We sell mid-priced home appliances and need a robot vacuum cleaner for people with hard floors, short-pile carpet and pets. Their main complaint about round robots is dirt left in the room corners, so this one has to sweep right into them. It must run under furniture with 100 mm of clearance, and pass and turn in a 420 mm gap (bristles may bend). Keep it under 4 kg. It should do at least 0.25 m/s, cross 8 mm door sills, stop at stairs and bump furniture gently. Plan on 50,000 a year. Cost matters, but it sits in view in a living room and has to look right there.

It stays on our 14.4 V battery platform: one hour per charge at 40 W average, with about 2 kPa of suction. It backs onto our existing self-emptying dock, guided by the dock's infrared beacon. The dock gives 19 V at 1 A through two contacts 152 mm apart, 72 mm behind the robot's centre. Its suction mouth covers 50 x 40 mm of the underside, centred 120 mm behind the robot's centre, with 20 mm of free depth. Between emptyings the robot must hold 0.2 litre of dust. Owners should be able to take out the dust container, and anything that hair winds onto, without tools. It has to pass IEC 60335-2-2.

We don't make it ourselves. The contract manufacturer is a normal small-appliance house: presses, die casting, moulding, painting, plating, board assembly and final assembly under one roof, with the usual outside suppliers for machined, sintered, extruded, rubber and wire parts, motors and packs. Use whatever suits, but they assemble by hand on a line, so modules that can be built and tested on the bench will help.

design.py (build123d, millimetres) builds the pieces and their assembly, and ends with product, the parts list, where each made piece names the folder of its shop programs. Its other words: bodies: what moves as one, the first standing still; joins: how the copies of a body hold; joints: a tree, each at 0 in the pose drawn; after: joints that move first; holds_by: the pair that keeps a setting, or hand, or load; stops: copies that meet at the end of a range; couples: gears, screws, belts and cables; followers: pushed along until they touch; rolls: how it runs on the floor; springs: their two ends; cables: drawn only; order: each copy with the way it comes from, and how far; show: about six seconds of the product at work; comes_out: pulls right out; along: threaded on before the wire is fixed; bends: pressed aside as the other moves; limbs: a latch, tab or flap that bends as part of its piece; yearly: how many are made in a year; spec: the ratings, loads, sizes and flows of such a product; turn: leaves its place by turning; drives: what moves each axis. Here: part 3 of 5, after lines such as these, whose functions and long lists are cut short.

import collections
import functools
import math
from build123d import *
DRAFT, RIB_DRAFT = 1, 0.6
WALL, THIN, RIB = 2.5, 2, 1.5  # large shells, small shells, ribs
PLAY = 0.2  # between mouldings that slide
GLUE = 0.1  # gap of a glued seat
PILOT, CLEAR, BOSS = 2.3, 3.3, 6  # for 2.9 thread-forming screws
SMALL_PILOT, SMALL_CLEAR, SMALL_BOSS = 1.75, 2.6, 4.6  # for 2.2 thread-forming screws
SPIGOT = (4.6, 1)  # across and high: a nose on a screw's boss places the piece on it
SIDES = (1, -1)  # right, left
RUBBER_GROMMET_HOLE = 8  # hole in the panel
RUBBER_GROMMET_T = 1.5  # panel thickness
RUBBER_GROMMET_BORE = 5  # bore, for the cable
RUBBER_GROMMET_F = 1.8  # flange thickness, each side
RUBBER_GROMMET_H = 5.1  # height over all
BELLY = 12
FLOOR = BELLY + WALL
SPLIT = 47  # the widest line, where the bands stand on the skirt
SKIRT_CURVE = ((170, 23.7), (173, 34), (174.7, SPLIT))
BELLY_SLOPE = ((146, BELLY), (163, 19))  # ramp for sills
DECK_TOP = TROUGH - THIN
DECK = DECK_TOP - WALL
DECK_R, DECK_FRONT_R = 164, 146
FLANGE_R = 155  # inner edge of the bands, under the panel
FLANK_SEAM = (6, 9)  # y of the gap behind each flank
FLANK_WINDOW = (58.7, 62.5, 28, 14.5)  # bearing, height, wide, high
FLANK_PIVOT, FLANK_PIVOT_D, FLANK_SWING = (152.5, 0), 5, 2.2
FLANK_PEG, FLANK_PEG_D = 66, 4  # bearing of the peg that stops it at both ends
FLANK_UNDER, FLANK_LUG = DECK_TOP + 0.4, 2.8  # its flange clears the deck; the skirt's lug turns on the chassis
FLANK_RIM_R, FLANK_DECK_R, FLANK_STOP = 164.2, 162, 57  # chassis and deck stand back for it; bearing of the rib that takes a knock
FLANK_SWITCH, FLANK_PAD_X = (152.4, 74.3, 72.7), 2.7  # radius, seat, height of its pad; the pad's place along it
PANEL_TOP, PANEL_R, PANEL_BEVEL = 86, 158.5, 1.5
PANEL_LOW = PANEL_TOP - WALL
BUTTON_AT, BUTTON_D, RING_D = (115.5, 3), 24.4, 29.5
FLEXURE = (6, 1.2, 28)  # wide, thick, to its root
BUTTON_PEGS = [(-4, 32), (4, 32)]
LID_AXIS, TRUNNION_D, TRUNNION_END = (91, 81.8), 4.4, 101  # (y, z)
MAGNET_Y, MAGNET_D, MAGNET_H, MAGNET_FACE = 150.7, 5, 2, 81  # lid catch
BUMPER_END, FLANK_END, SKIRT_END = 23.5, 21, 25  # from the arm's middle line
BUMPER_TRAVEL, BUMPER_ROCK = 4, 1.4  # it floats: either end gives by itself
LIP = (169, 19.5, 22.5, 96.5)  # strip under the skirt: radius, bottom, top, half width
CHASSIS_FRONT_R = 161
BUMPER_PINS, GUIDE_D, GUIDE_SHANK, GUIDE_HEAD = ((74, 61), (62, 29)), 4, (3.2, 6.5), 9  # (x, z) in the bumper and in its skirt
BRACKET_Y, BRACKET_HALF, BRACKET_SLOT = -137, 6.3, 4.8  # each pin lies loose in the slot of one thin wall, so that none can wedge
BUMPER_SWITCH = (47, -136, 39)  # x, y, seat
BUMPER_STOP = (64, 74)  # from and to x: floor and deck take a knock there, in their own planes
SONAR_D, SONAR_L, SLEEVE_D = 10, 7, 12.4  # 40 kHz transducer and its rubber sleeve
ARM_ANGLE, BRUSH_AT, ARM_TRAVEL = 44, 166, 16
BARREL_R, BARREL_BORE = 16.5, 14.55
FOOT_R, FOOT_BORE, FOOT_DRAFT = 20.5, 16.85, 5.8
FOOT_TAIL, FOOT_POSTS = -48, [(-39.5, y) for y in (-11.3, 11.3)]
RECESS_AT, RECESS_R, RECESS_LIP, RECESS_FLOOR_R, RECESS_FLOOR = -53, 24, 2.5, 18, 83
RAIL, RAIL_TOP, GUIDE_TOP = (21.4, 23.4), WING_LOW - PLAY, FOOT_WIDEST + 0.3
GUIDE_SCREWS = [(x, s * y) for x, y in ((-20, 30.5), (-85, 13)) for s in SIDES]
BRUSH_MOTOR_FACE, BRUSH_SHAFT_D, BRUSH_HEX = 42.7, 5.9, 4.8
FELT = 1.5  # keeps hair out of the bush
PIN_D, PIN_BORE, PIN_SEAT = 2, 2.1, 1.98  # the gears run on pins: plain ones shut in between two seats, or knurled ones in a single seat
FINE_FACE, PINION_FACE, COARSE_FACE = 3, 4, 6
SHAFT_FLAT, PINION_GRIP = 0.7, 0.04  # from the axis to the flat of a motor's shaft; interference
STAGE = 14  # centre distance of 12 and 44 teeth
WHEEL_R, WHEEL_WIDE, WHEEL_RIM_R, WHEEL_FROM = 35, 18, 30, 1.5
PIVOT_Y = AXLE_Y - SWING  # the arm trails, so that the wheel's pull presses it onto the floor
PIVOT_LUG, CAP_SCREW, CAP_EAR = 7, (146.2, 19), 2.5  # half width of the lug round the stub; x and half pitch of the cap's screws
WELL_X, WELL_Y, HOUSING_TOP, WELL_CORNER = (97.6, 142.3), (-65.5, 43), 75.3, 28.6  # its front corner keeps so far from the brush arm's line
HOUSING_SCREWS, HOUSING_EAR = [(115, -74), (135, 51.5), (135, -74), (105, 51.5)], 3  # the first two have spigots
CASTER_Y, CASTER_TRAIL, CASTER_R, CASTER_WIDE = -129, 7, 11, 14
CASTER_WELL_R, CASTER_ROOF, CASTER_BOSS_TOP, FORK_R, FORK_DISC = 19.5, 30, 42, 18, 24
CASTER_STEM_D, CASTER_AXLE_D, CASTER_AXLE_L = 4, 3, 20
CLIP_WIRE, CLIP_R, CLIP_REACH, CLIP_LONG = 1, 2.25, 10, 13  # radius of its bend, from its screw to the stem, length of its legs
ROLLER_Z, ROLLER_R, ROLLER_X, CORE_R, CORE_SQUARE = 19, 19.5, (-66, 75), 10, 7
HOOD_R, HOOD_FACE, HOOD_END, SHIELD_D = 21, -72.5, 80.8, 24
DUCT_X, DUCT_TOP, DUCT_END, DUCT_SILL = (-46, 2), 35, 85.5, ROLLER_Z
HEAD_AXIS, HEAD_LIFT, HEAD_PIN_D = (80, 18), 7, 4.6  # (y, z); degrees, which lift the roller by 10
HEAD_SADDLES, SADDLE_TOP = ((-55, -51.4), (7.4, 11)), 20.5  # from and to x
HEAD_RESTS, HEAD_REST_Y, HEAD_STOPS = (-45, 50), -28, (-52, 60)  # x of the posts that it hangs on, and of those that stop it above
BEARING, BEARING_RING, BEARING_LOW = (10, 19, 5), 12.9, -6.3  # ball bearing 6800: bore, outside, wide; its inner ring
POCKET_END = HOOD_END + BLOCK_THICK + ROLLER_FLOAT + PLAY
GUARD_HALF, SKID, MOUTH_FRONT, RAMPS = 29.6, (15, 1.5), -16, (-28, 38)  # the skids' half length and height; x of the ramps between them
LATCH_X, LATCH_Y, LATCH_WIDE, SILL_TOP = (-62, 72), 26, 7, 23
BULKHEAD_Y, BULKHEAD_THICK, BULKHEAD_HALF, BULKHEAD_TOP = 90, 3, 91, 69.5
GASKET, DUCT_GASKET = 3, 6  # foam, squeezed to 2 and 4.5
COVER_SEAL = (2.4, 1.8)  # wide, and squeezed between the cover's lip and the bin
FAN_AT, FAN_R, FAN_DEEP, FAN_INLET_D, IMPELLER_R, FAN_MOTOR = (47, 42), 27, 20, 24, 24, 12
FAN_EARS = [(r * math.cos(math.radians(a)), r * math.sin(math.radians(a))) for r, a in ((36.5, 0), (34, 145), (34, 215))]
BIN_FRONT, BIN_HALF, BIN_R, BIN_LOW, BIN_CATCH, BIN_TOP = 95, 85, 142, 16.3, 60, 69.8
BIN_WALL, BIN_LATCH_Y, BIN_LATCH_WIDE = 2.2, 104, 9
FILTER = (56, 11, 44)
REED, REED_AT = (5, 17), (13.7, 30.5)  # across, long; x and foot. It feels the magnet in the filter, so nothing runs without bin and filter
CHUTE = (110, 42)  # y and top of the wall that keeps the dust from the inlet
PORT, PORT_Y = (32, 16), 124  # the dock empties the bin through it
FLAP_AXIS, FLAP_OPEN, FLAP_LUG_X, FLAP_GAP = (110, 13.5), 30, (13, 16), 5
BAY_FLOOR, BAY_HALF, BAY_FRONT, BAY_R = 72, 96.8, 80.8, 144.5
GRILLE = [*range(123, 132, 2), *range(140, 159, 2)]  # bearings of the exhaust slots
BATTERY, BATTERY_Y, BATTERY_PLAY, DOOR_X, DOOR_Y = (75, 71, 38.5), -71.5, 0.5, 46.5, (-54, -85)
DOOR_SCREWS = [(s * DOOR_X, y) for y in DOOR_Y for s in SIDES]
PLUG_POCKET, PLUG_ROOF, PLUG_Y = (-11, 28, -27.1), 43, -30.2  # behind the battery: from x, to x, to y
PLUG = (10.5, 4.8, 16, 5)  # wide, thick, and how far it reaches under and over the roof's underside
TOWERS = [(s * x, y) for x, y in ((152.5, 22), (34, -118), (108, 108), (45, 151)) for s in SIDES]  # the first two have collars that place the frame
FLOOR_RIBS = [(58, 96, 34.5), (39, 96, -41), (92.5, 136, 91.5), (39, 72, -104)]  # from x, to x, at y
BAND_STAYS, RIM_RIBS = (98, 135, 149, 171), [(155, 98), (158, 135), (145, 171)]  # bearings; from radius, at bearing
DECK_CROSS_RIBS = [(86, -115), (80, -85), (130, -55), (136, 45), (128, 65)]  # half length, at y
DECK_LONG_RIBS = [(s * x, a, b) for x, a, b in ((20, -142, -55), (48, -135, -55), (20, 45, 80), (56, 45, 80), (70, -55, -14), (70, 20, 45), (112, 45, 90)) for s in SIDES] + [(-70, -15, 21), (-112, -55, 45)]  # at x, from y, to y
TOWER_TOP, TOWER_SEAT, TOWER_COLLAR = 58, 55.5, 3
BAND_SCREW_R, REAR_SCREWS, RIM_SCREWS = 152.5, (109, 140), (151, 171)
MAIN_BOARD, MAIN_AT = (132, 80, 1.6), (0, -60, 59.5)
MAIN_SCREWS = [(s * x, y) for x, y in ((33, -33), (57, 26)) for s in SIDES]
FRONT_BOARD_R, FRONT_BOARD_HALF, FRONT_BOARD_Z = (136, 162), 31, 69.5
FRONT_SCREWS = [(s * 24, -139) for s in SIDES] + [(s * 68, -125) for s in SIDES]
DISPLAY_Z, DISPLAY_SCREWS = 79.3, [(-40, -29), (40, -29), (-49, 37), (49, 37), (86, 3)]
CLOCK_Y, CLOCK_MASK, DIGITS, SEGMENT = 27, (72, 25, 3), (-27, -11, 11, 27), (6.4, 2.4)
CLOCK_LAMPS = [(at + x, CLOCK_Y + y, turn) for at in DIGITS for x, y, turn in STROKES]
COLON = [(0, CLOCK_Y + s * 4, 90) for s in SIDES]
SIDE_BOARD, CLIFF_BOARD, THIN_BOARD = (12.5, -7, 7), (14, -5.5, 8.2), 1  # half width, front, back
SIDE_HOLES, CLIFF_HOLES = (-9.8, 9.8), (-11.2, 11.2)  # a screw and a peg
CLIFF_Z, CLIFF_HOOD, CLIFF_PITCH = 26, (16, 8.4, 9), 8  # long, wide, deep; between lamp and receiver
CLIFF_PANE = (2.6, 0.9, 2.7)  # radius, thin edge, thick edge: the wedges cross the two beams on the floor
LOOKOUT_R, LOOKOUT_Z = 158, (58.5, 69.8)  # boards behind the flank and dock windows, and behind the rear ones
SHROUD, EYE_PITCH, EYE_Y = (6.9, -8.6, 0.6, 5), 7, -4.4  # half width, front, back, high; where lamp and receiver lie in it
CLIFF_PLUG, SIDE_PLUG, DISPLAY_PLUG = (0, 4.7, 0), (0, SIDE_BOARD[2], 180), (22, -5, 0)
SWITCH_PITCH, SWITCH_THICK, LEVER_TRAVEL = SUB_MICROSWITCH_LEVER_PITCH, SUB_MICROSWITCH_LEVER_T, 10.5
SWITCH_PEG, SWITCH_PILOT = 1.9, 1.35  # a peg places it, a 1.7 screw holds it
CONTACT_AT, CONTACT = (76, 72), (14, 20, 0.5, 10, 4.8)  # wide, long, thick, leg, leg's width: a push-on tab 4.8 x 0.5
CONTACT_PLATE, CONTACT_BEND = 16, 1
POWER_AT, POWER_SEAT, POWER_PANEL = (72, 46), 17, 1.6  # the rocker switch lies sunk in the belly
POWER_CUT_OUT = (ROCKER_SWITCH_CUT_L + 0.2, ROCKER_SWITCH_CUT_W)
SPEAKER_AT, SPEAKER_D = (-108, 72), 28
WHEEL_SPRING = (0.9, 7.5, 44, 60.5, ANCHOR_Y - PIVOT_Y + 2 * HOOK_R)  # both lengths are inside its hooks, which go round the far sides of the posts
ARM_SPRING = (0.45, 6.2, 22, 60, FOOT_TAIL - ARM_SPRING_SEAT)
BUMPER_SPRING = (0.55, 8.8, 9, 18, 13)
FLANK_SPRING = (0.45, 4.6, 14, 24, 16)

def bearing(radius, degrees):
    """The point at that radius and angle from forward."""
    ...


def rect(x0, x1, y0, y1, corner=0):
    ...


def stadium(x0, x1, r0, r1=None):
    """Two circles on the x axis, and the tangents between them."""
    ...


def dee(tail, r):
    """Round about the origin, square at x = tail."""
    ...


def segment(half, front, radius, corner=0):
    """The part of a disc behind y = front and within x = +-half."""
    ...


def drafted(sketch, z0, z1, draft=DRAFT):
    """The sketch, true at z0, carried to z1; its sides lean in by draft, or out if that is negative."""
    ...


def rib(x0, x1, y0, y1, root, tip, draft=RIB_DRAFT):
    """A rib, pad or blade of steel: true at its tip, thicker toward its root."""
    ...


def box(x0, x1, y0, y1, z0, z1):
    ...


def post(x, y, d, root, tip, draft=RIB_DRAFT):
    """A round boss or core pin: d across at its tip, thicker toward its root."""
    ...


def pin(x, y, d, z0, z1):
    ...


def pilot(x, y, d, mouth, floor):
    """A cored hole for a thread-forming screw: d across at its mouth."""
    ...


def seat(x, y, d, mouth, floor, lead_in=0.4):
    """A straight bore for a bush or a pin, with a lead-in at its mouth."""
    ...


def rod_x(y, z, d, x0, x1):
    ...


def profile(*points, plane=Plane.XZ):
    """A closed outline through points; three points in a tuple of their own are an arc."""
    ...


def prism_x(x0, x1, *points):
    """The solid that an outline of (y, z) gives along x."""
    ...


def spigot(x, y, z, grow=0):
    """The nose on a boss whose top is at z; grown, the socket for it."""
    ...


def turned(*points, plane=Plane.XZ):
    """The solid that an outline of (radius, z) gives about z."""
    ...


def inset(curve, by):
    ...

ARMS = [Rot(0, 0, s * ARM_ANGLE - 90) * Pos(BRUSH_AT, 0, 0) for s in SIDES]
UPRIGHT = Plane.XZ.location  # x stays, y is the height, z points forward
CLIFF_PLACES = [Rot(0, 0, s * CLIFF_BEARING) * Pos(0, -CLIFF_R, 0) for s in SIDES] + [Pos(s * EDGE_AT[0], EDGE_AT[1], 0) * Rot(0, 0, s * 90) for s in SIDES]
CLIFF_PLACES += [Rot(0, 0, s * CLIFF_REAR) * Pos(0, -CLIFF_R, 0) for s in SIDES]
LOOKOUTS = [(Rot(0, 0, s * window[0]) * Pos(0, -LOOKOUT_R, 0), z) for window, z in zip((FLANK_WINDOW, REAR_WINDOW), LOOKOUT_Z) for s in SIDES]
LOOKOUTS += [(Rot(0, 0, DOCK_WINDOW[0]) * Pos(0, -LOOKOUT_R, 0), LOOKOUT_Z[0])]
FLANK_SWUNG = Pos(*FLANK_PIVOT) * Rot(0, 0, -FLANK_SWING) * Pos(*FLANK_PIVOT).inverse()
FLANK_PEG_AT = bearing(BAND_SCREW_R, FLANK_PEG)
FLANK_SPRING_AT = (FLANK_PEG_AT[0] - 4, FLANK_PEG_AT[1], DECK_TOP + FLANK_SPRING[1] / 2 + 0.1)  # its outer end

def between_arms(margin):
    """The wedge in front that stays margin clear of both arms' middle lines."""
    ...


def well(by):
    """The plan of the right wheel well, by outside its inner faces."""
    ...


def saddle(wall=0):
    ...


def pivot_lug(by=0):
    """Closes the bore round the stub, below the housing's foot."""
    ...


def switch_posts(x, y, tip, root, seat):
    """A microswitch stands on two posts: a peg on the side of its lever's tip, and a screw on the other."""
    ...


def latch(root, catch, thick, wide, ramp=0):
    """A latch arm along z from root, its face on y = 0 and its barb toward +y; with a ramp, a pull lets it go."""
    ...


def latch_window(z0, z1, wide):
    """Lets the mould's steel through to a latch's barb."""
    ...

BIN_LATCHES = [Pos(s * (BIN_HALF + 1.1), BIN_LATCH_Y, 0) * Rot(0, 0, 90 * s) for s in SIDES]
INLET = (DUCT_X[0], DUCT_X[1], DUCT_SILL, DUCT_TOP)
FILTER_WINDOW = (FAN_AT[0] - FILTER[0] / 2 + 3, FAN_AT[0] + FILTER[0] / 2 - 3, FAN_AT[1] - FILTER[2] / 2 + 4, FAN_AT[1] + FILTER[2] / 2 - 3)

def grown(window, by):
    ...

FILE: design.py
def make_bulkhead():
    """Carries the fan and seals against the bin. Its y is the robot's height, its z points forward."""
    (x, y), back, (reed_x, reed_low), (reed_d, reed_long) = FAN_AT, -BULKHEAD_THICK, REED_AT, REED
    beam = reed_x - reed_d / 2 - GLUE
    with BuildPart() as wall:
        add(drafted(rect(-BULKHEAD_HALF, BULKHEAD_HALF, FLOOR, BULKHEAD_TOP, 1), back, 0))
        add([rib(a, a + RIB, FLOOR + 4, BULKHEAD_TOP - 4, 0, 6) for a in (-84, -68)])
        add([rib(-84, beam, b, b + RIB, 0, 6) for b in (48, 62)])
        add([rib(beam - RIB, beam, SADDLE_TOP + 1, BULKHEAD_TOP - 4, 0, 6), rib(beam + reed_d + 2 * GLUE, beam + reed_d + 1.4, reed_low + 2, reed_low + reed_long - 2, 0, 4)])  # the reed switch lies between them
        add([rib(x0 + 0.2, x1 - 0.2, SADDLE_TOP + 0.15, SADDLE_TOP + 2.6, 0, BULKHEAD_Y - HEAD_AXIS[0] + 3.5) for x0, x1 in HEAD_SADDLES])  # keep the head's pins in their saddles
        add([post(x + dx, y + dy, RUBBER_GROMMET_BORE - 0.1, 0, RUBBER_GROMMET_H + THIN) for dx, dy in FAN_EARS])
        add([post(x + dx, y + dy, 8.5, 0, THIN) for dx, dy in FAN_EARS])
        add([pilot(x + dx, y + dy, SMALL_PILOT, RUBBER_GROMMET_H + THIN, 0) for dx, dy in FAN_EARS], mode=Mode.SUBTRACT)
        add([drafted(rect(*INLET, 1), 0, back), post(x, y, FAN_INLET_D + 2, 0, back)], mode=Mode.SUBTRACT)
        add([rib(x + s * 4.6 - 0.8, x + s * 4.6 + 0.8, y - 14, y + 14, back, 0) for s in SIDES])  # keep a finger from the impeller while the bin is out
    return wall.part


def make_bin_gasket():
    with BuildPart() as gasket:
        with BuildSketch():
            add(rect(*grown(INLET, 4), 2))
            add(rect(*grown(FILTER_WINDOW, 4), 2))
            add(rect(INLET[1], FILTER_WINDOW[0], INLET[2] + 5, INLET[3] - 2))
            add(rect(*INLET, 1), mode=Mode.SUBTRACT)
            add(rect(*FILTER_WINDOW, 1), mode=Mode.SUBTRACT)
        extrude(amount=GASKET)
    return gasket.part


def make_duct_gasket():
    """Thick and soft, so that it follows the head as that floats."""
    with BuildPart() as gasket:
        with BuildSketch():
            add(rect(*grown(INLET, 5)[:2], FLOOR + 0.3, DUCT_TOP + 6, 2))
            add(rect(*INLET, 1), mode=Mode.SUBTRACT)
        extrude(amount=DUCT_GASKET)
    return gasket.part


def washer(bore, outside, thick):
    with BuildPart() as ring:
        with BuildSketch():
            Circle(outside / 2)
            Circle(bore / 2, mode=Mode.SUBTRACT)
        extrude(amount=thick)
    return ring.part


def make_fan_gasket():
    return washer(FAN_INLET_D + 2, FAN_INLET_D + 14, GASKET)


def make_filter_gasket():
    wide, _, high = FILTER
    with BuildPart() as gasket:
        with BuildSketch():
            RectangleRounded(wide, high, 1)
            RectangleRounded(wide - 10, high - 10, 1, mode=Mode.SUBTRACT)
        extrude(amount=GASKET)
    return gasket.part


def make_felt_washer():
    return washer(BRUSH_SHAFT_D, 14, FELT)


def bin_plan(by):
    return segment(BIN_HALF - by, BIN_FRONT + by, BIN_R - by)


def port(by):
    return rect(-PORT[0] / 2 - by, PORT[0] / 2 + by, PORT_Y - PORT[1] / 2 - by, PORT_Y + PORT[1] / 2 + by, 2 + by)


def bin_windows(reach=2):
    return [UPRIGHT * drafted(rect(*w, 1), -BIN_FRONT - BIN_WALL - 1, reach - BIN_FRONT, -RIB_DRAFT) for w in (grown(INLET, -0.6), FILTER_WINDOW)]


FILTER_Y = BIN_FRONT + BIN_WALL + 2.3  # at half its height; it leans with the wall's draft, and squeezes its gasket by a third
FILTER_SEAT = Pos(FAN_AT[0], FILTER_Y, FAN_AT[1]) * Rot(RIB_DRAFT, 0, 0)


def make_dust_bin():
    floor, (y, z) = BIN_LOW + THIN, FLAP_AXIS
    sides = [FAN_AT[0] + s * (FILTER[0] / 2 + 0.3) for s in SIDES]
    with BuildPart() as tub:
        add([drafted(segment(BIN_HALF, BIN_FRONT - 3, BIN_R), BIN_CATCH, end, RIB_DRAFT) for end in (BIN_LOW, BIN_TOP)])
        front = profile((0, 0), (BIN_FRONT + 1.1, 0), (BIN_FRONT + 1.1, BIN_LOW), (BIN_FRONT, BIN_LOW + 1.1), (BIN_FRONT, 100), (0, 100), plane=Plane.YZ)
        add(Solid.extrude(front.face().moved(Pos(-100, 0, 0)), (200, 0, 0)), mode=Mode.SUBTRACT)  # flat, with a lead-in for the gasket
        add(drafted(bin_plan(BIN_WALL), BIN_TOP, floor, RIB_DRAFT), mode=Mode.SUBTRACT)
        add([drafted(rect(s * (BIN_HALF - 1), s * (BIN_HALF + 0.9), BIN_LATCH_Y - BIN_LATCH_WIDE / 2, BIN_LATCH_Y + BIN_LATCH_WIDE / 2), BIN_CATCH, BIN_CATCH + 2, 14) for s in SIDES])  # catches
        back = FILTER_Y + FILTER[1] + 0.45  # the slots close in on the filter's foot
        for s, x in zip(SIDES, sides):  # slots and a shelf for the filter
            add([rib(x + s * 0.2, x + s * 1.7, BIN_FRONT + 1, back + (6 if s > 0 else 1.7), floor, 58), rib(x - s * 2.5, x + s, back + 0.2, back + 1.7, floor, 58)])
        add(rib(sides[1] - 1, sides[0] + 1, FILTER_Y + 4, FILTER_Y + 5.5, floor, FAN_AT[1] - FILTER[2] / 2))
        (left, right), (chute, rim) = DUCT_X, CHUTE
        add([rib(left - RIB, right + RIB, chute, chute + RIB, floor, rim), *[rib(x, x + RIB, BIN_FRONT + 1, chute + RIB, floor, rim) for x in (left - RIB, right)]])
        add(bin_windows(), mode=Mode.SUBTRACT)
        add(drafted(port(0), floor, BIN_LOW), mode=Mode.SUBTRACT)
        for s in SIDES:
            add([rod_x(y, z, 5.4, s * FLAP_LUG_X[0], s * FLAP_LUG_X[1]), drafted(rect(s * FLAP_LUG_X[0], s * FLAP_LUG_X[1], y - 2.7, y + 2.7), z, BIN_LOW + 0.5, 0)])
        add(rod_x(y, z, PIN_BORE + 0.1, -20, 20), mode=Mode.SUBTRACT)  # the pin turns freely: clear PC cracks under a press fit
    return tub.part


def make_bin_cover():
    top = BIN_TOP + THIN
    with BuildPart() as cover:
        add(drafted(bin_plan(0), BIN_TOP, top))
        lip = BIN_WALL + COVER_SEAL[1]
        add(drafted(bin_plan(lip), BIN_TOP, BIN_TOP - 4) - drafted(bin_plan(lip + RIB), BIN_TOP - 4, BIN_TOP, RIB_DRAFT))  # carries the seal
        back, rim = FILTER_Y + FILTER[1] - 0.2, FAN_AT[1] + FILTER[2] / 2 + 0.2
        hook = profile((FILTER_Y + 1.9, BIN_TOP), (FILTER_Y + 2, rim), (back, rim), (back + 0.04, rim - 2), (back + 1.2, rim - 4), (back + 2.4, rim - 4), (back + 3.5, BIN_TOP), plane=Plane.YZ)
        ribs = [rib(FAN_AT[0] + s * 15 - 0.7, FAN_AT[0] + s * 15 + 0.7, FILTER_Y, back + 5, BIN_TOP, rim - 4) for s in SIDES]
        add([Solid.extrude(hook.face(), (BIN_HALF, 0, 0)) & blank for blank in ribs])  # hold the filter down, and its top on the gasket
        add([rib(-25, 25, 117, 118.6, top, top + 8), *[rib(s * 25 - 0.8, s * 25 + 0.8, 112, 124, top, top + 8) for s in SIDES]])  # grip
        with Locations(*BIN_LATCHES):
            add(box(-BIN_LATCH_WIDE / 2 - 2.5, BIN_LATCH_WIDE / 2 + 2.5, -1.8, 4, BIN_TOP, top))
            add(latch_window(BIN_TOP, top, BIN_LATCH_WIDE), mode=Mode.SUBTRACT)
            add(latch(BIN_TOP, BIN_CATCH - 0.1, 1.3, BIN_LATCH_WIDE))
    return cover.part


def make_cover_seal():
    wide, squeezed = COVER_SEAL
    with BuildPart() as seal:
        with BuildSketch():
            add(bin_plan(BIN_WALL + squeezed - wide))
            add(bin_plan(BIN_WALL + squeezed), mode=Mode.SUBTRACT)
        extrude(amount=GASKET)
    return seal.part


def make_discharge_flap():
    (y, z), knuckle = FLAP_AXIS, FLAP_LUG_X[0] - 0.3
    tail = (BIN_LOW - z - THIN * math.cos(math.radians(FLAP_OPEN))) / math.sin(math.radians(FLAP_OPEN))  # meets the bin when it is open
    with BuildPart() as flap:
        add(drafted(port(3), z, z + THIN, 0) - box(-30, 30, 0, y + 3.2, 0, 30))
        for s in SIDES:
            add([rod_x(y, z, 4.4, s * FLAP_GAP, s * knuckle), box(s * FLAP_GAP, s * knuckle, y - tail, y + 4, z, z + THIN)])
        add(rod_x(y, z, PIN_D - 0.06, -20, 20), mode=Mode.SUBTRACT)
    return flap.part


def make_flap_seal():
    with BuildPart() as seal:
        with BuildSketch():
            add(port(2.5))
            add(port(-0.7), mode=Mode.SUBTRACT)
        extrude(amount=1.2)
    return seal.part


# ---------------------------------------------------------------- chassis and frame


def battery_plan(by):
    return rect(-BATTERY[0] / 2 - by, BATTERY[0] / 2 + by, BATTERY_Y - BATTERY[1] / 2 - by, BATTERY_Y + BATTERY[1] / 2 + by, 2 + by)


BATTERY_ROOF = FLOOR + BATTERY[2] + BATTERY_PLAY


def plug_pocket(by):
    """Takes the battery's lead and plug, where a hand reaches them with the cover off."""
    left, right, back = PLUG_POCKET
    return rect(left - by, right + by, BATTERY_Y + BATTERY[1] / 2 - 5, back + by, 1 + by)


def door_ears(by):
    return [rect(-DOOR_X - 4.5 - by, DOOR_X + 4.5 + by, y - 5 - by, y + 5 + by, 3 + by) for y in DOOR_Y]


def make_battery_cover():
    with BuildPart() as cover:
        add([drafted(plan, BELLY, FLOOR - 0.5) for plan in (battery_plan(BATTERY_PLAY + PLAY), plug_pocket(0.1), *door_ears(-0.3))])
        add([post(x, y, 8.2, BELLY + 1, FLOOR + THIN) for x, y in DOOR_SCREWS])
        add([rib(-30, 30, BATTERY_Y + k - 0.8, BATTERY_Y + k + 0.8, BELLY + 1, FLOOR) for k in (-20, 0, 20)])
        add([hole for x, y in DOOR_SCREWS for hole in (pin(x, y, CLEAR, BELLY, FLOOR + THIN), post(x, y, 5.8, BELLY, FLOOR))], mode=Mode.SUBTRACT)  # the heads lie sunk
    return cover.part


def cliff_plan(by):
    return rect(-CLIFF_HOOD[0] / 2 - by, CLIFF_HOOD[0] / 2 + by, -CLIFF_HOOD[1] / 2 - by, CLIFF_HOOD[1] / 2 + by, 1.4 + by)


def make_cliff_hood():
    """Opaque, with a tunnel each for lamp and receiver, so that only light from the floor passes between them."""
    r, _, thick = CLIFF_PANE
    mouth = -CLIFF_HOOD[2]
    with BuildPart() as hood:
        add(drafted(cliff_plan(0), 0, mouth))
        with PolarLocations(CLIFF_PITCH / 2, 2):
            add([post(0, 0, 4.2, 0, mouth + thick), drafted(dee(-r - 0.05, r + 0.05), mouth + thick, mouth, -DRAFT)], mode=Mode.SUBTRACT)
    return hood.part


def make_cliff_window():
    """Closes one tunnel against dust and passes infrared; as a wedge, it bends the beam toward its flat."""
    r, thin, thick = CLIFF_PANE
    with BuildPart() as window:
        add(drafted(dee(-r, r), 0, -thick))
        extrude(profile((-r, -thick), (r, -thin), (r, -thick)), r, both=True, mode=Mode.SUBTRACT)
    return window.part


def shroud_tunnels():
    _, front, back, high = SHROUD
    return [rib(s * EYE_PITCH / 2 - 2.1, s * EYE_PITCH / 2 + 2.1, front - 1, back - 1.1, 0, high - 1.1) for s in SIDES]


def make_eye_shroud():
    """Stands over a lamp and its receiver, and keeps the one's light from the other."""
    half, front, back, high = SHROUD
    with BuildPart() as shroud:
        add(drafted(rect(-half, half, front, back), 0, high))
        add(shroud_tunnels(), mode=Mode.SUBTRACT)
    return shroud.part


def contact_strip(clinched):
    """A plate under the belly, with two legs through the floor: one takes the lead, the other is folded over."""
    wide, long, thick, leg, leg_wide = CONTACT
    high = WALL + 2 * thick
    tab = leg - high + CONTACT_BEND + thick - math.pi / 2 * (CONTACT_BEND + thick / 2)
    with BuildSketch(mode=Mode.PRIVATE) as fold:
        with Locations((0, high / 2)):
            RectangleRounded(long, high, CONTACT_BEND + thick)
            RectangleRounded(long - 2 * thick, WALL, CONTACT_BEND, mode=Mode.SUBTRACT)
        add(rect(long / 2 - CONTACT_BEND - thick - tab, long, high / 2, high), mode=Mode.INTERSECT)
    with BuildPart() as contact:
        with BuildSketch(Plane.YZ):
            with Locations((0, leg)):
                RectangleRounded(long, 2 * leg, CONTACT_BEND + thick)
                RectangleRounded(long - 2 * thick, 2 * (leg - thick), CONTACT_BEND, mode=Mode.SUBTRACT)
            add(rect(-long, long, leg, 3 * leg), mode=Mode.SUBTRACT)
            if clinched:
                add(rect(0, long, high / 2, leg), mode=Mode.SUBTRACT)
                add(fold.sketch)
        extrude(amount=leg_wide / 2, both=True)
        add(drafted(rect(-wide / 2, wide / 2, -CONTACT_PLATE / 2, CONTACT_PLATE / 2, 1), 0, thick, 0))
    return contact.part


def make_charge_contact():
    return contact_strip(clinched=True)


def hull(by=0, top=SPLIT):
    """All that lies inside the chassis' skin, or by under it."""
    (r0, z0), (r1, z1) = BELLY_SLOPE
    (r2, z2), *upper = SKIRT_CURVE
    slope = [(r0 - 0.2 * by, z0 + by), (r1 - 0.5 * by, z1 + 0.9 * by), ((r2 - 0.85 * by, z2 + 0.62 * by), *inset(upper, by))]
    return turned((0, BELLY + by), *slope, *[(upper[-1][0] - by, top)] * (top > SPLIT), (0, top), plane=Plane.YZ)


def both(shapes):
    """Shapes on the right, and their mirror images on the left."""
    return [*shapes, *[shape.mirror(Plane.YZ) for shape in shapes]]


def spot(place, x, y):
    return tuple((place * Pos(x, y, 0)).position)[:2]


def board_post(x, y, top, root=BELLY):
    return post(x, y, SMALL_BOSS + 0.4, root, top)


def bracket(x, z):
    """A wall with a slot, open at the top, for one of the bumper's pins."""
    r, top = BRACKET_SLOT / 2, z + 5
    wall = rib(x - BRACKET_HALF, x + BRACKET_HALF, BRACKET_Y + 0.05, BRACKET_Y + THIN - 0.05, z - 5, top)
    foot = rib(x - BRACKET_HALF - 0.1, x + BRACKET_HALF + 0.1, BRACKET_Y - 0.05, BRACKET_Y + THIN + 0.05, BELLY, z - 5)
    stays = [prism_x(0, 100, (BRACKET_Y + 1, BELLY), (BRACKET_Y + 7, BELLY), (BRACKET_Y + 6, z - 12), (BRACKET_Y + 1, z - 5.2)) & rib(at - 0.7, at + 0.7, -150, -120, BELLY, z) for at in (x - 4.5, x + 1)]
    slot = profile((x - r - 1, top), (x - r, top - 2), ((x - r + 0.05, z + 0.3), (x, z - GUIDE_D / 2 - 0.1), (x + r - 0.05, z + 0.3)), (x + r, top - 2), (x + r + 1, top))
    return [wall - Solid.extrude(slot.face(), (0, -200, 0)), foot, *stays]

@functools.cache
def make_chassis():
    main = [(MAIN_AT[0] + x, MAIN_AT[1] + y) for x, y in MAIN_SCREWS]
    guides = [spot(arm, x, y) for arm in ARMS for x, y in GUIDE_SCREWS]
    housings = [(s * x, y) for x, y in HOUSING_SCREWS for s in SIDES]
    cliff_screws, cliff_pegs = ([spot(place, x, 0) for place in CLIFF_PLACES] for x in CLIFF_HOLES)
    (sx, sy, sz), (head_y, head_z), lug = BUMPER_SWITCH, HEAD_AXIS, SKIRT_CURVE[0][1]
    with BuildPart() as chassis:
        add(hull())
        add(hull(WALL, SPLIT + 1), mode=Mode.SUBTRACT)
        tongues = both([box(*BUMPER_STOP, -175, -120, 0, LIP[2]) & pin(0, BUMPER_TRAVEL, 2 * (SKIRT_CURVE[0][0] - WALL - 1), 0, LIP[2])])  # stop the skirt
        add(between_arms(0).cut(pin(0, 0, 2 * CHASSIS_FRONT_R, 0, 100), *tongues), mode=Mode.SUBTRACT)  # room for the bumper
        add([arm * rib(-6, 30, -SKIRT_END + 0.5, SKIRT_END - 0.5, SPLIT + 1, BELLY, DRAFT) for arm in ARMS], mode=Mode.SUBTRACT)

        # All that stands on the floor
        walls = both([drafted(well(WALL), WHEEL_R, BELLY, -RIB_DRAFT)])
        walls += [arm * rib(FOOT_TAIL - ARM_TRAVEL - 2, -9, s * RAIL[0], s * RAIL[1], BELLY, RAIL_TOP) for arm in ARMS for s in SIDES]
        walls += [drafted(battery_plan(WALL + BATTERY_PLAY), BATTERY_ROOF + WALL, BELLY, -RIB_DRAFT), *[drafted(ear, FLOOR + THIN, BELLY, -DRAFT) for ear in door_ears(THIN)]]
        walls += [post(0, CASTER_Y, 2 * (CASTER_WELL_R + WALL), BELLY, CASTER_ROOF + WALL, DRAFT), post(0, CASTER_Y, 9, BELLY, CASTER_BOSS_TOP), post(CLIP_REACH, CASTER_Y, BOSS, BELLY, CASTER_BOSS_TOP)]
        walls += [post(x, y, 10.6, BELLY, TOWER_TOP + TOWER_COLLAR * (k < 2)) for k, (x, y) in enumerate(TOWERS)]
        walls += [post(x, y, BOSS, BELLY, RAIL_TOP) for x, y in guides] + [post(x, y, BOSS, BELLY, WHEEL_R) for x, y in housings]
        walls += [spigot(*spot(arm, x, y), RAIL_TOP) for arm in ARMS for x, y in GUIDE_SCREWS[::3]] + [spigot(x, y, WHEEL_R) for x, y in housings[:4]]
        walls += [post(x, y, d, BELLY, top) for x, y in DOOR_SCREWS for d, top in ((BOSS, FLOOR + 12.5), (12, FLOOR + 2 * THIN))]
        walls += [drafted(plug_pocket(THIN), PLUG_ROOF + THIN, BELLY, -RIB_DRAFT), Pos(*POWER_AT, 0) * rib(-14, 14, -11, 11, BELLY, POWER_SEAT + POWER_PANEL)]
        walls += [board_post(x, y, MAIN_AT[2]) for x, y in main] + [board_post(x, y, FRONT_BOARD_Z) for x, y in FRONT_SCREWS]
        walls += [board_post(x, y, CLIFF_Z) for x, y in cliff_screws] + [post(x, y, 3.6, BELLY, CLIFF_Z) for x, y in cliff_pegs] + [pin(x, y, 2, CLIFF_Z, CLIFF_Z + 2) for x, y in cliff_pegs]
        brackets = [shape for x, z in BUMPER_PINS for shape in bracket(x, z)] + switch_posts(sx, sy, 1, BELLY, sz)
        flank = [post(*FLANK_PIVOT, 8, BELLY, lug), pin(*FLANK_PIVOT, FLANK_PIVOT_D, lug, lug + FLANK_LUG), post(*FLANK_PIVOT, 3.4, lug + FLANK_LUG, lug + FLANK_LUG + 2, math.degrees(math.atan(0.4)))]
        flank.append(Rot(0, 0, FLANK_STOP) * rib(-1, 1, -154, -166, BELLY, lug + 4))
        behind = BULKHEAD_Y + BULKHEAD_THICK
        slot = [rib(BULKHEAD_HALF - 2.5, BULKHEAD_HALF + 2, y, y + RIB, BELLY, 34) for y in (BULKHEAD_Y - RIB - 0.25, behind + 0.25)]
        slot.append(rib(BULKHEAD_HALF + 0.4, BULKHEAD_HALF + 2.1, BULKHEAD_Y - 1, behind + 1, BELLY, 34))
        bay = [rib(BIN_HALF + 0.5, BIN_HALF + 6, 106, 107.5, BELLY, 42), rib(50, 51.5, BIN_FRONT + 4, 126, BELLY, BIN_LOW)]
        bay.append(Rot(0, 0, 152) * rib(-0.8, 0.8, 0.06 - BIN_R, -BIN_R - 8, BELLY, 46) - post(0, 0, 2 * BIN_R - 1, 47, 39, 25))  # wedges the bin onto its gasket
        stays = [Rot(0, 0, a) * rib(-0.7, 0.7, -166, -175, BELLY, SPLIT - 0.5) for a in (108, *BAND_STAYS)]
        stays += [Rot(0, 0, a) * rib(-0.7, 0.7, -170, -172.05, SPLIT - 2, SPLIT + 3) for a in BAND_STAYS]  # hold the bands out
        floor = [rib(x0, x1, y - 0.8, y + 0.8, BELLY, FLOOR + 7) for x0, x1, y in FLOOR_RIBS] + [Rot(0, 0, a) * rib(-0.7, 0.7, -r, -167, BELLY, FLOOR + 14) for r, a in RIM_RIBS]
        walls += both(brackets + flank + slot + bay + stays + floor)
        walls += [rib(x0, x1, BULKHEAD_Y - RIB - 0.1, BULKHEAD_Y - 0.1, BELLY, FLOOR + WALL) for x0, x1 in ((1 - BULKHEAD_HALF, DUCT_X[0] - 6), (DUCT_X[1] + 6, BULKHEAD_HALF - 1))]  # back the bulkhead's foot
        fork = rib(-100, 100, head_y - HEAD_PIN_D / 2 - 0.1, head_y + HEAD_PIN_D / 2 + 0.1, SADDLE_TOP, head_z, 3) + rod_x(head_y, head_z, HEAD_PIN_D + 0.2, -100, 100)
        walls += [rib(x0 + 0.1, x1 - 0.1, head_y - 4.8, head_y + 4.8, BELLY, SADDLE_TOP) - fork for x0, x1 in HEAD_SADDLES]
        walls += [post(x, HEAD_REST_Y, 4.4, BELLY, ROLLER_Z) for x in HEAD_RESTS]
        walls.append(post(*SPEAKER_AT, SPEAKER_D + 3.4, BELLY, FLOOR + 3))
        add(Solid.fuse(*walls) & hull(1.2, 75))
        flank_room = rib(115, 200, -125, FLANK_SEAM[1] - 0.3, SPLIT + 5, BELLY) - Rot(0, 0, 90) * post(0, 0, 2 * FLANK_RIM_R - 0.6, BELLY, SPLIT + 5)
        add(both([flank_room]), mode=Mode.SUBTRACT)

        # Wells, openings and screw holes
        ears = rib(WELL_X[1] - 1, WELL_X[1] + 5, PIVOT_Y - CAP_SCREW[1] - 3.3, PIVOT_Y + CAP_SCREW[1] + 3.3, WHEEL_R, WHEEL_R - CAP_EAR - 2.4)
        add(both([drafted(well(0), WHEEL_R + 1, 0, RIB_DRAFT) & hull(WALL + 0.05), saddle(THIN + 0.3), ears, pivot_lug(PLAY)]), mode=Mode.SUBTRACT)
        holes = both([drafted(rect(WELL_X[0] + 0.9, WELL_X[1] - 0.9, PIVOT_Y - 1.2, WELL_Y[1] - 0.9, 2), 25, BELLY - 1, RIB_DRAFT)])
        holes += [arm * drafted(stadium(-17, 20, FOOT_R), SPLIT, BELLY - 1, RIB_DRAFT) for arm in ARMS]
        holes += [drafted(battery_plan(BATTERY_PLAY), BATTERY_ROOF, BELLY, -RIB_DRAFT), *[drafted(ear, FLOOR - 0.5, BELLY, -DRAFT) for ear in door_ears(0)]]
        holes += [post(0, CASTER_Y, 2 * CASTER_WELL_R, BELLY - 1, CASTER_ROOF + 0.05, DRAFT), seat(0, CASTER_Y, CASTER_STEM_D + 0.15, CASTER_ROOF + 0.05, CASTER_BOSS_TOP)]
        holes.append(pilot(CLIP_REACH, CASTER_Y, PILOT, CASTER_BOSS_TOP, CASTER_ROOF + THIN))
        holes += [post(x, y, 6.6, BELLY - 1, TOWER_SEAT) for x, y in TOWERS] + [pin(x, y, CLEAR + 0.2, BELLY, TOWER_TOP) for x, y in TOWERS]
        collars = [stadium(-0.02, 0.02, BOSS / 2 + 0.42), stadium(-0.4, 0.4, BOSS / 2 + 0.42)]  # the second is slotted toward the first
        holes += [Pos(x, y, 0) * drafted(plan, TOWER_TOP + z, TOWER_TOP + end, -lean) for (x, y), plan in zip(TOWERS, collars) for z, end, lean in ((0, TOWER_COLLAR, RIB_DRAFT), (TOWER_COLLAR - 1, TOWER_COLLAR, 35))]
        holes += [hole for points, top in ((guides, RAIL_TOP), (housings, WHEEL_R)) for x, y in points for hole in (pilot(x, y, PILOT, top + SPIGOT[1], top - 8.5), post(x, y, 3, BELLY - 1, top - 10, DRAFT))]
        holes += [pilot(x, y, SMALL_PILOT, top, top - 9) for points, top in ((main, MAIN_AT[2]), (FRONT_SCREWS, FRONT_BOARD_Z), (cliff_screws, CLIFF_Z)) for x, y in points]
        holes += [hole for x, y in DOOR_SCREWS for hole in (post(x, y, 8.6, BELLY, FLOOR + THIN), pilot(x, y, PILOT, FLOOR + THIN, FLOOR + 11))]
        holes += [drafted(plug_pocket(0), PLUG_ROOF, BELLY, -RIB_DRAFT), Pos(0, PLUG_Y, PLUG_ROOF) * box(*[s * (size / 2 + 0.1) for size in PLUG[:2] for s in SIDES], 0, THIN)]
        holes += both([pilot(sx - SWITCH_PITCH / 2, sy, SWITCH_PILOT, sz, sz - 6), post(*FLANK_PIVOT, 3.8, BELLY, lug - 1.5, DRAFT), post(*FLANK_PIVOT, 1.8, lug - 2, lug + 2, DRAFT)])
        head = [(HOOD_FACE - 1, POCKET_END + 1, -HOOD_R - 3.2, HOOD_R + 3.2), (HOOD_FACE - 20, HOOD_FACE, -14.5, 21)]  # the head floats in this opening
        head += [(x0, x1, -GUARD_HALF - 1, GUARD_HALF + 1) for x0, x1 in ((HOOD_FACE - 1, LATCH_X[0] + 6.4), (LATCH_X[1] - 6.4, HOOD_END + 3.4))] + [(x - 1.8, x + 1.8, -GUARD_HALF - 1, 0) for x in RAMPS]
        holes += [drafted(rect(*size), BELLY, FLOOR, -DRAFT) for size in head]
        holes += [drafted(rect(-PORT[0] / 2 - 5, PORT[0] / 2 + 5, FLAP_AXIS[0] - 7, PORT_Y + PORT[1] / 2 + 5, 3), FLOOR, BELLY)]
        holes += [place * drafted(cliff_plan(0.3), CLIFF_Z - 3, BELLY - 1) for place in CLIFF_PLACES]
        holes += both([Rot(0, 0, a) * rib(-1.3, 1.3, -150, -162, 25, BELLY - 1, DRAFT) for a in GRILLE])
        holes += [post(*SPEAKER_AT, SPEAKER_D + 0.2, FLOOR + 3, FLOOR), post(*SPEAKER_AT, SPEAKER_D - 4, FLOOR, FLOOR - 0.8)]
        holes += [drafted(rect(SPEAKER_AT[0] - 8, SPEAKER_AT[0] + 8, SPEAKER_AT[1] + k - 1, SPEAKER_AT[1] + k + 1), FLOOR, BELLY) for k in (-6, -2, 2, 6)]
        holes += [Pos(*POWER_AT, 0) * shape for shape in (rib(-12, 12, -9, 9, BELLY, POWER_SEAT, DRAFT), box(*[s * size / 2 for size in POWER_CUT_OUT for s in SIDES], POWER_SEAT, POWER_SEAT + POWER_PANEL))]
        wide, long, thick, _, leg = CONTACT
        holes += both([Pos(*CONTACT_AT, 0) * box(-leg / 2 - 0.1, leg / 2 + 0.1, s * (long / 2 - thick - CONTACT_BEND), s * (long / 2 + 0.1), BELLY, FLOOR) for s in SIDES])
        add(holes, mode=Mode.SUBTRACT)
    return chassis.part


def bay_plan(by):
    return segment(BAY_HALF + by, BAY_FRONT - by, BAY_R + by)


def band_screws():
    return [bearing(BAND_SCREW_R, s * a) for a in (*REAR_SCREWS, *RIM_SCREWS) for s in SIDES]


DISPLAY_SLOT = (DISPLAY_PLUG[0] - 9, DISPLAY_PLUG[0] + 9, DISPLAY_PLUG[1] - 4, DISPLAY_PLUG[1] + 4)  # the display's socket hangs through it
HEAD_LIFTED = Pos(0, *HEAD_AXIS) * Rot(-HEAD_LIFT, 0, 0) * Pos(0, *HEAD_AXIS).inverse()


def flank_fittings():
    """On the deck, for the right flank: the trough of its spring and the posts of its switch; then the holes for these, its pivot and its peg."""
    (x, y, z), half, (r, seat_z, _) = FLANK_SPRING_AT, FLANK_SPRING[1] / 2 + 0.3, FLANK_SWITCH
    end, turn, swung = x - FLANK_SPRING[-1], Rot(0, 0, FLANK_WINDOW[0]), spot(FLANK_SWUNG, *FLANK_PEG_AT)
    trough = [rib(end - RIB, x - 3.5, y + s * half, y + s * (half + RIB), DECK_TOP - 1, PANEL_LOW) for s in SIDES] + [rib(end - RIB, end - 0.03, y - half - 1, y + half + 1, DECK_TOP - 1, PANEL_LOW)]
    along = Location(FLANK_PEG_AT, math.degrees(math.atan2(swung[1] - FLANK_PEG_AT[1], swung[0] - FLANK_PEG_AT[0])))
    slot = along * box(-FLANK_PEG_D / 2 - 0.02, math.dist(swung, FLANK_PEG_AT) + FLANK_PEG_D / 2 + 0.02, -FLANK_PEG_D / 2 - 0.5, FLANK_PEG_D / 2 + 0.5, DECK, DECK_TOP)
    holes = [slot, seat(*FLANK_PIVOT, FLANK_PIVOT_D + 0.25, DECK_TOP, DECK), turn * pilot(SWITCH_PITCH / 2, -r, SWITCH_PILOT, seat_z, DECK_TOP)]
    return trough + [turn * shape for shape in switch_posts(0, -r, -1, DECK + 1, seat_z)], holes


@functools.cache
def make_upper_frame():
    y, z = LID_AXIS
    lookouts = [[(*spot(place, x, 0), z + THIN_BOARD) for place, z in LOOKOUTS] for x in SIDE_HOLES]
    (flank, flank_holes), (_, crown_y, crown_z) = flank_fittings(), (HEAD_LIFTED * Pos(0, 0, ROLLER_Z)).position
    with BuildPart() as frame:
        add(post(0, 0, 2 * DECK_R, DECK, DECK_TOP, DRAFT))
        add(between_arms(0) - pin(0, 0, 2 * DECK_FRONT_R, 0, 100), mode=Mode.SUBTRACT)
        add(both([box(100, 200, -130, FLANK_SEAM[1], DECK, DECK_TOP) - Rot(0, 0, 90) * pin(0, 0, 2 * FLANK_DECK_R, DECK, DECK_TOP)]), mode=Mode.SUBTRACT)  # room for the flanks
        add([arm * box(-30, 30, -RECESS_R + 0.3, RECESS_R - 0.3, DECK, DECK_TOP) for arm in ARMS], mode=Mode.SUBTRACT)

        # The recesses in which the arms' caps slide
        recess = lambda r, end=30: stadium(RECESS_AT, end, r)
        limit = post(0, 0, 2 * PANEL_R, DECK, PANEL_TOP, DRAFT)
        add([(arm * drafted(recess(RECESS_R), PANEL_TOP, DECK, -DRAFT)) & limit for arm in ARMS])
        with Locations(*ARMS):
            add(drafted(recess(RECESS_R - RECESS_LIP), PANEL_TOP, RECESS_FLOOR, math.degrees(math.atan2(RECESS_R - RECESS_LIP - RECESS_FLOOR_R, PANEL_TOP - RECESS_FLOOR))), mode=Mode.SUBTRACT)
            add(drafted(recess(RECESS_R - THIN), DECK, RECESS_FLOOR - THIN), mode=Mode.SUBTRACT)
            add(drafted(stadium(-STAGE - ARM_TRAVEL, 30, BARREL_R + 0.4), RECESS_FLOOR - THIN, PANEL_TOP, -DRAFT), mode=Mode.SUBTRACT)

        # Bin bay, lid saddles, ribs that carry the panel, and bosses
        add([drafted(bay_plan(THIN), DECK, end) for end in (BAY_FLOOR - 2.2, PANEL_LOW)])
        add(both([rib(BAY_HALF + 1, TRUNNION_END + 2, y - 5.5, y + 5.5, DECK_TOP - 1, PANEL_LOW)]))
        add(post(0, MAGNET_Y, MAGNET_D + 2.4, DECK_TOP - 1, MAGNET_FACE))
        pads = [rib(x, x + THIN, -150, -119, DECK, PANEL_LOW) for x in (BUMPER_STOP[0], BUMPER_STOP[1] - THIN)]
        add(both([pad & post(0, BUMPER_TRAVEL, 2 * (FLANGE_R - 3.1), DECK, PANEL_LOW) for pad in pads]))  # stop the bumper's flange
        keep_out = [arm * drafted(recess(RECESS_R - 1), DECK, PANEL_TOP, 0) for arm in ARMS] + [drafted(bay_plan(1), DECK, PANEL_TOP, 0)]
        keep_out += both([rib(120, 160, FLANK_PEG_AT[1] - 5, FLANK_PEG_AT[1] + 5, PANEL_TOP, DECK)])
        ribs = [post(0, 0, 2 * DECK_FRONT_R - 3, DECK_TOP - 1, PANEL_LOW) - post(0, 0, 2 * DECK_FRONT_R - 7, PANEL_LOW + 1, DECK_TOP - 2)]
        ribs += [rib(-x, x, at - 0.9, at + 0.9, DECK_TOP - 1, PANEL_LOW) for x, at in DECK_CROSS_RIBS]
        ribs += [rib(at - 0.9, at + 0.9, a, b, DECK_TOP - 1, PANEL_LOW) for at, a, b in DECK_LONG_RIBS]
        add(Solid.fuse(*ribs).cut(*keep_out))
        add([post(x, y, BOSS + 0.6, DECK + 1, TOWER_TOP) for x, y in TOWERS] + both(flank))
        add([post(x, crown_y, 4, DECK + 1, crown_z + HOOD_R + THIN) for x in HEAD_STOPS])
        lip = [(BULKHEAD_Y - y, z) for y, z in ((1.7, BAY_FLOOR - 1), (1.65, BULKHEAD_TOP - 2.5), (0.8, BULKHEAD_TOP - 2.5), (0.1, BULKHEAD_TOP - 1.3), (0.05, BAY_FLOOR - 1))]
        add(prism_x(5 - BULKHEAD_HALF, BULKHEAD_HALF - 5, *lip))  # backs the bulkhead's top edge against the gaskets
        add(rib(-0.8, 0.8, LOOKOUT_R - 1, DECK_R - 0.5, DECK + 1, LOOKOUT_Z[0] + THIN_BOARD + 0.4))  # vane between the two dock receivers
        add([post(x, y, SMALL_BOSS + 0.4, DECK + 1, end) for x, y in DISPLAY_SCREWS for end in (DISPLAY_Z, DECK - 3.5)])
        add([post(BUTTON_AT[0], BUTTON_AT[1], 4, DECK + 1, DISPLAY_Z)])
        shelf = PANEL_LOW - 0.2 - FLEXURE[1]
        add([post(BUTTON_AT[0] + x, BUTTON_AT[1] + y, d, DECK + 1, top, draft) for x, y in BUTTON_PEGS for d, top, draft in ((4.2, shelf, RIB_DRAFT), (2.5, PANEL_LOW - 0.1, 0))])
        add([post(x, y, SMALL_BOSS + 0.4, DECK + 1, top) for x, y, top in lookouts[0]])
        add([post(x, y, d, DECK + 1, top - k, draft) for x, y, top in lookouts[1] for d, k, draft in ((3.6, 0, RIB_DRAFT), (2, 2, 0))])

        holes = [drafted(bay_plan(0), PANEL_LOW, BAY_FLOOR), drafted(segment(BIN_HALF + 4.5, BIN_FRONT - 1.2, BAY_R - 1), BAY_FLOOR, BAY_FLOOR - 3)]
        holes += both([rod_x(y, z, TRUNNION_D + 0.3, BAY_HALF - 1, TRUNNION_END + 0.4), box(BAY_HALF - 1, TRUNNION_END + 0.4, y - TRUNNION_D / 2 - 0.15, y + TRUNNION_D / 2 + 0.15, z, PANEL_LOW)])
        holes.append(pin(0, MAGNET_Y, MAGNET_D + 0.06, MAGNET_FACE - MAGNET_H, MAGNET_FACE))
        holes += [pilot(x, y, PILOT, TOWER_TOP, TOWER_TOP + 9.5) for x, y in TOWERS] + [post(x, y, 3, DECK_TOP + 1, TOWER_TOP + 11) for x, y in TOWERS]
        holes += both(flank_holes) + [pin(x, y, SMALL_CLEAR, DECK, DECK_TOP) for x, y in band_screws()] + [pilot(x, y, SMALL_PILOT, DISPLAY_Z, DECK - 3.5) for x, y in DISPLAY_SCREWS]
        holes += [pilot(x, y, SMALL_PILOT, top, min(top + 14, DECK + 1)) for x, y, top in lookouts[0]]
        holes.append(drafted(rect(*DISPLAY_SLOT, 2), DECK_TOP, DECK))
        add(holes, mode=Mode.SUBTRACT)
    return frame.part


# ---------------------------------------------------------------- circuit boards

DISPLAY_OUTLINE = [(-54, -34), (54, -34), (54, -5), (124, -5), (124, 11), (54, 11), (54, 42), (-54, 42)]


def bare_board(outline, thick, holes):
    with BuildPart() as board:
        extrude(outline, thick, dir=(0, 0, 1))
        add([pin(x, y, d, 0, thick) for x, y, d in holes], mode=Mode.SUBTRACT)
    return board.part


def make_main_board():
    wide, long, thick = MAIN_BOARD
    return bare_board(rect(-wide / 2, wide / 2, -long / 2, long / 2, 3), thick, [(x, y, 2.4) for x, y in MAIN_SCREWS])


def make_display_board():
    with BuildSketch() as outline:
        Polygon(*DISPLAY_OUTLINE, align=None)
        fillet(outline.vertices(), 2)
    return bare_board(outline.sketch, THIN_BOARD, [(x, y, 2.4) for x, y in DISPLAY_SCREWS])


def make_clock_mask():
    """Shapes the light of each lamp into a stroke of the clock, which shines through the panel."""
    wide, long, high = CLOCK_MASK
    with BuildPart() as mask:
        add(drafted(rect(-wide / 2, wide / 2, CLOCK_Y - long / 2, CLOCK_Y + long / 2, 2), 0, high))
        for lamps, length in ((CLOCK_LAMPS, SEGMENT[0]), (COLON, 3.4)):
            with Locations(*[Location((x, y), turn) for x, y, turn in lamps]):
                add(drafted(rect(-length / 2, length / 2, -SEGMENT[1] / 2, SEGMENT[1] / 2, 0.6), 0, high, -DRAFT), mode=Mode.SUBTRACT)
    return mask.part


def make_front_board():
    inner, outer = ([bearing(r, s * FRONT_BOARD_HALF) for s in (-1, 0, 1)] for r in FRONT_BOARD_R)
    return bare_board(profile(tuple(outer), tuple(inner[::-1]), plane=Plane.XY), MAIN_BOARD[2], [(x, y, 2.4) for x, y in FRONT_SCREWS])


def small_board(size, holes):
    half, front, back = size
    return bare_board(rect(-half, half, front, back, 2), THIN_BOARD, [(x, 0, d) for x, d in zip(holes, (2.4, 2.2))])


def make_cliff_board():
    return small_board(CLIFF_BOARD, CLIFF_HOLES)


def make_side_board():
    return small_board(SIDE_BOARD, SIDE_HOLES)


def make_dock_board():
    return small_board(SIDE_BOARD, SIDE_HOLES)


# ---------------------------------------------------------------- bought parts


def pan_screw(d, length, head, high, point):
    """A pan-head screw with a cross recess; its shank points to -z."""
    with BuildPart() as screw:
        tip = [(0, -length), (0.1 * d, -length), (d / 2, 0.8 * d - length)] if point else [(0, -length), (d / 2 - 0.3, -length), (d / 2, 0.3 - length)]
        revolve(profile(*tip, (d / 2, 0), (head / 2, 0), ((head / 2, 0.5 * high), (0.44 * head, 0.82 * high), (0.3 * head, high)), (0, high)), Axis.Z)
        add([box(-a, a, -b, b, 0.4 * high, high) for a, b in ((0.26 * head, 0.06 * head), (0.06 * head, 0.26 * head))], mode=Mode.SUBTRACT)
    return screw.part


def make_screw():
    return pan_screw(2.9, 9.5, 5.5, 2.4, True)


def make_small_screw():
    return pan_screw(2.2, 6.5, 4.2, 1.8, True)


def make_switch_screw():
    return pan_screw(1.7, 10, 3.2, 1.4, True)


def make_motor_screw():
    return pan_screw(3, 5, 5.6, 2.4, False)


def make_roller_motor_screw():
    return pan_screw(2.5, 5, 5, 2.1, False)


def dowel(d, length):
    with BuildPart() as plain:
        add(pin(0, 0, d, 0, length))
        chamfer(plain.edges().filter_by(GeomType.CIRCLE), 0.35)
    return plain.part


def knurled(d, length, knurl):
    """A pin with a straight knurl at its lower end; the crests, which stand 0.1 a side higher, are drawn pressed in."""
    with BuildPart() as ridged:
        add(dowel(d, length))
        with PolarLocations(d / 2, 12):
            add(box(-0.08, 0.1, -0.06, 0.06, 0, knurl), mode=Mode.SUBTRACT)
    return ridged.part


def bush(bore, outside, length):
    with BuildPart() as sleeve:
        add(washer(bore, outside, length))
        chamfer(sleeve.edges().filter_by(GeomType.CIRCLE), 0.3)
    return sleeve.part


def make_bearing_inner_ring():
    return washer(BEARING[0], BEARING_RING, BEARING[2])


def make_bearing_outer_ring():
    """With its balls and shields."""
    return bush(BEARING_RING + 0.1, *BEARING[1:])


def make_reed_switch():
    return dowel(*REED)


def motor(size, encoder=False):
    """A brushed motor: its face on z = 0, the can above, the shaft below."""
    d, length = size.can, size.length
    with BuildPart() as can:
        add(pin(0, 0, d, 0, length - 3))
        fillet(can.edges().group_by(Axis.Z)[0], 0.8)
        add([pin(0, 0, d - 0.8, length - 3, length), pin(0, 0, size.boss, -size.boss_high, 0)])
        if encoder:  # Hall board, magnet cap and plug
            add([pin(0, 0, 21, length, length + 2), pin(0, 0, 11, length + 2, length + 5.5), box(-7, 7, 6, 10, length + 2, length + 6.5)])
        else:
            add([pin(0, 0, 6.5, length, length + 1.5), *[box(-1.2, 1.2, s * 0.33 * d - 0.2, s * 0.33 * d + 0.2, length, length + size.tags) for s in SIDES]])
        add([pin(0, 0, size.shaft + 0.06, -size.boss_high, length - 4), *[pin(0, s * size.pitch / 2, size.thread, 0, 4) for s in SIDES]], mode=Mode.SUBTRACT)
    return can.part


def motor_shaft(size):
    with BuildPart() as shaft:
        add(pin(0, 0, size.shaft, -size.shaft_long, size.length - 4.1))
        chamfer(shaft.edges().group_by(Axis.Z)[0], 0.2)
        add(box(SHAFT_FLAT, 2, -2, 2, -size.shaft_long, PINION_FACE - size.shaft_long), mode=Mode.SUBTRACT)  # the knurl beside the flat isn't drawn
    return shaft.part


def make_fan_housing():
    """A brushless blower: its inlet on z = 0, the motor above, the outlet toward +x."""
    r, nozzle, end = FAN_R, (0, FAN_R + 5, 9, FAN_R - 0.8), FAN_DEEP + FAN_MOTOR
    volute = lambda by: stadium(0, 3.3, r - by, r - 0.5 - by)
    with BuildPart() as fan:
        add([drafted(volute(0), 0, FAN_DEEP, 0), box(*nozzle, 0, FAN_DEEP), pin(0, 0, 30, FAN_DEEP, end), box(-5, 5, 14, 19, end - 8, end)])
        add([drafted(stadium(r - 2, math.hypot(x, y), 6), RUBBER_GROMMET_F, RUBBER_GROMMET_F + RUBBER_GROMMET_T, 0).rotate(Axis.Z, math.degrees(math.atan2(y, x))) for x, y in FAN_EARS])
        add([drafted(volute(RIB), RIB, FAN_DEEP - RIB, 0), box(0, 40, nozzle[2] + RIB, nozzle[3] - RIB, RIB, FAN_DEEP - RIB), pin(0, 0, FAN_INLET_D, 0, 3)], mode=Mode.SUBTRACT)
        add([pin(0, 0, 3.06, 5, end - 2), *[pin(x, y, RUBBER_GROMMET_HOLE, 0, 5) for x, y in FAN_EARS]], mode=Mode.SUBTRACT)
    return fan.part


def make_fan_impeller():
    disc = FAN_DEEP - 3.5
    with BuildPart() as impeller:
        add([pin(0, 0, 2 * IMPELLER_R, disc, disc + 1.5), post(0, 0, 5, disc, 9, 20), pin(0, 0, 3, disc, FAN_DEEP + FAN_MOTOR - 2.1)])
        vane = profile(((10, 0), (17, 4.2), (21.2, 11)), ((20.3, 11.3), (16.3, 4.9), (9.7, 0.9)), plane=Plane.XY)
        with PolarLocations(0, 9):
            add(drafted(vane, 2.5, disc, 0))
    return impeller.part


def make_filter():
    """A pleated cartridge with a mesh screen on its dirty side and a magnet in its frame; the air passes along y."""
    wide, deep, high = FILTER
    with BuildPart() as cartridge:
        add(box(-wide / 2, wide / 2, 0, deep, -high / 2, high / 2))
        add([box(x - 1.3, x + 1.3, 0, deep - 1.5, 2.5 - high / 2, high / 2 - 2.5) for x in range(-24, 25, 4)], mode=Mode.SUBTRACT)
        add([box(2.5 - wide / 2, wide / 2 - 2.5, deep - 1.5, deep, z - 1.2, z + 1.2) for z in range(-18, 19, 3)], mode=Mode.SUBTRACT)
    return cartridge.part


def make_battery():
    wide, long, high = BATTERY
    with BuildPart() as pack:
        add(box(-wide / 2, wide / 2, -long / 2, long / 2, 0, high))
        fillet(pack.edges().filter_by(Axis.Y), 9)
        chamfer(pack.faces().filter_by(Axis.Y).edges(), 1.5)
    return pack.part


def make_battery_connector():
    """The socket, which snaps into the pocket's roof at z = 0, with the battery's plug in it, as one piece."""
    wide, thick, under, over = PLUG
    with BuildPart() as pair:
        add([box(-wide / 2, wide / 2, -thick / 2, thick / 2, -under, over), box(-wide / 2 - 2, wide / 2 + 2, -thick / 2, thick / 2, -1.2, 0)])
        add(box(-1.7, 1.7, -thick / 2 - 1.6, 0, 1.5 - under, -7))  # the plug's latch
        for s in SIDES:
            extrude(profile((s * (wide / 2 - 0.1), THIN + 0.05), (s * (wide / 2 + 0.6), THIN + 0.1), (s * (wide / 2 - 0.1), over)), 1.3, both=True)
    return pair.part


def make_speaker():
    r = SPEAKER_D / 2
    with BuildPart() as speaker:
        revolve(profile((0, 1.2), (r - 2.2, 0.6), (r - 2, 0), (r, 0), (r, 1.1), (11.4, 3.1), (6.8, 3.1), (6.8, 5), (0, 5)), Axis.Z)
    return speaker.part


def make_sonar():
    with BuildPart() as sonar:
        add([pin(0, 0, SONAR_D, 0, SONAR_L), *[pin(s * 2.5, 0, 0.7, -2.5, 0) for s in SIDES]])
    return sonar.part


def make_sonar_sleeve():
    return washer(SONAR_D - 0.2, SLEEVE_D + 0.1, SONAR_L)


def make_touch_pad():
    with BuildPart() as pad:
        add(pin(0, 0, 12, 0, PANEL_LOW - DISPLAY_Z - THIN_BOARD + 0.8))
    return pad.part


def make_flap_spring():
    """A torsion spring about x, wound up 40 degrees: one leg bears on the bin, the other on the flap. Its coils are a tube."""
    rise = BIN_LOW - FLAP_AXIS[1]
    with BuildPart() as spring:
        add(rod_x(0, 0, 4.4, -4.4, 4.4) - rod_x(0, 0, 2.8, -5, 5))
        for x, start, end in ((-3.9, (-1, -1.45), (-6.5, rise - 0.3)), (3.9, (0.3, -1.74), (10, -0.4))):
            a, b = Vector(x, *start), Vector(x, *end)
            add(Solid.make_cylinder(0.4, (b - a).length, Plane(a, z_dir=b - a)))
    return spring.part


def coil(wire, outside, turns, free, fitted):
    return washer(outside - 2 * wire, outside, fitted)


def make_wheel_spring():
    return coil(*WHEEL_SPRING)


def make_arm_spring():
    return coil(*ARM_SPRING)


def make_flank_spring():
    return coil(*FLANK_SPRING)


def make_bumper_spring():
    return coil(*BUMPER_SPRING)
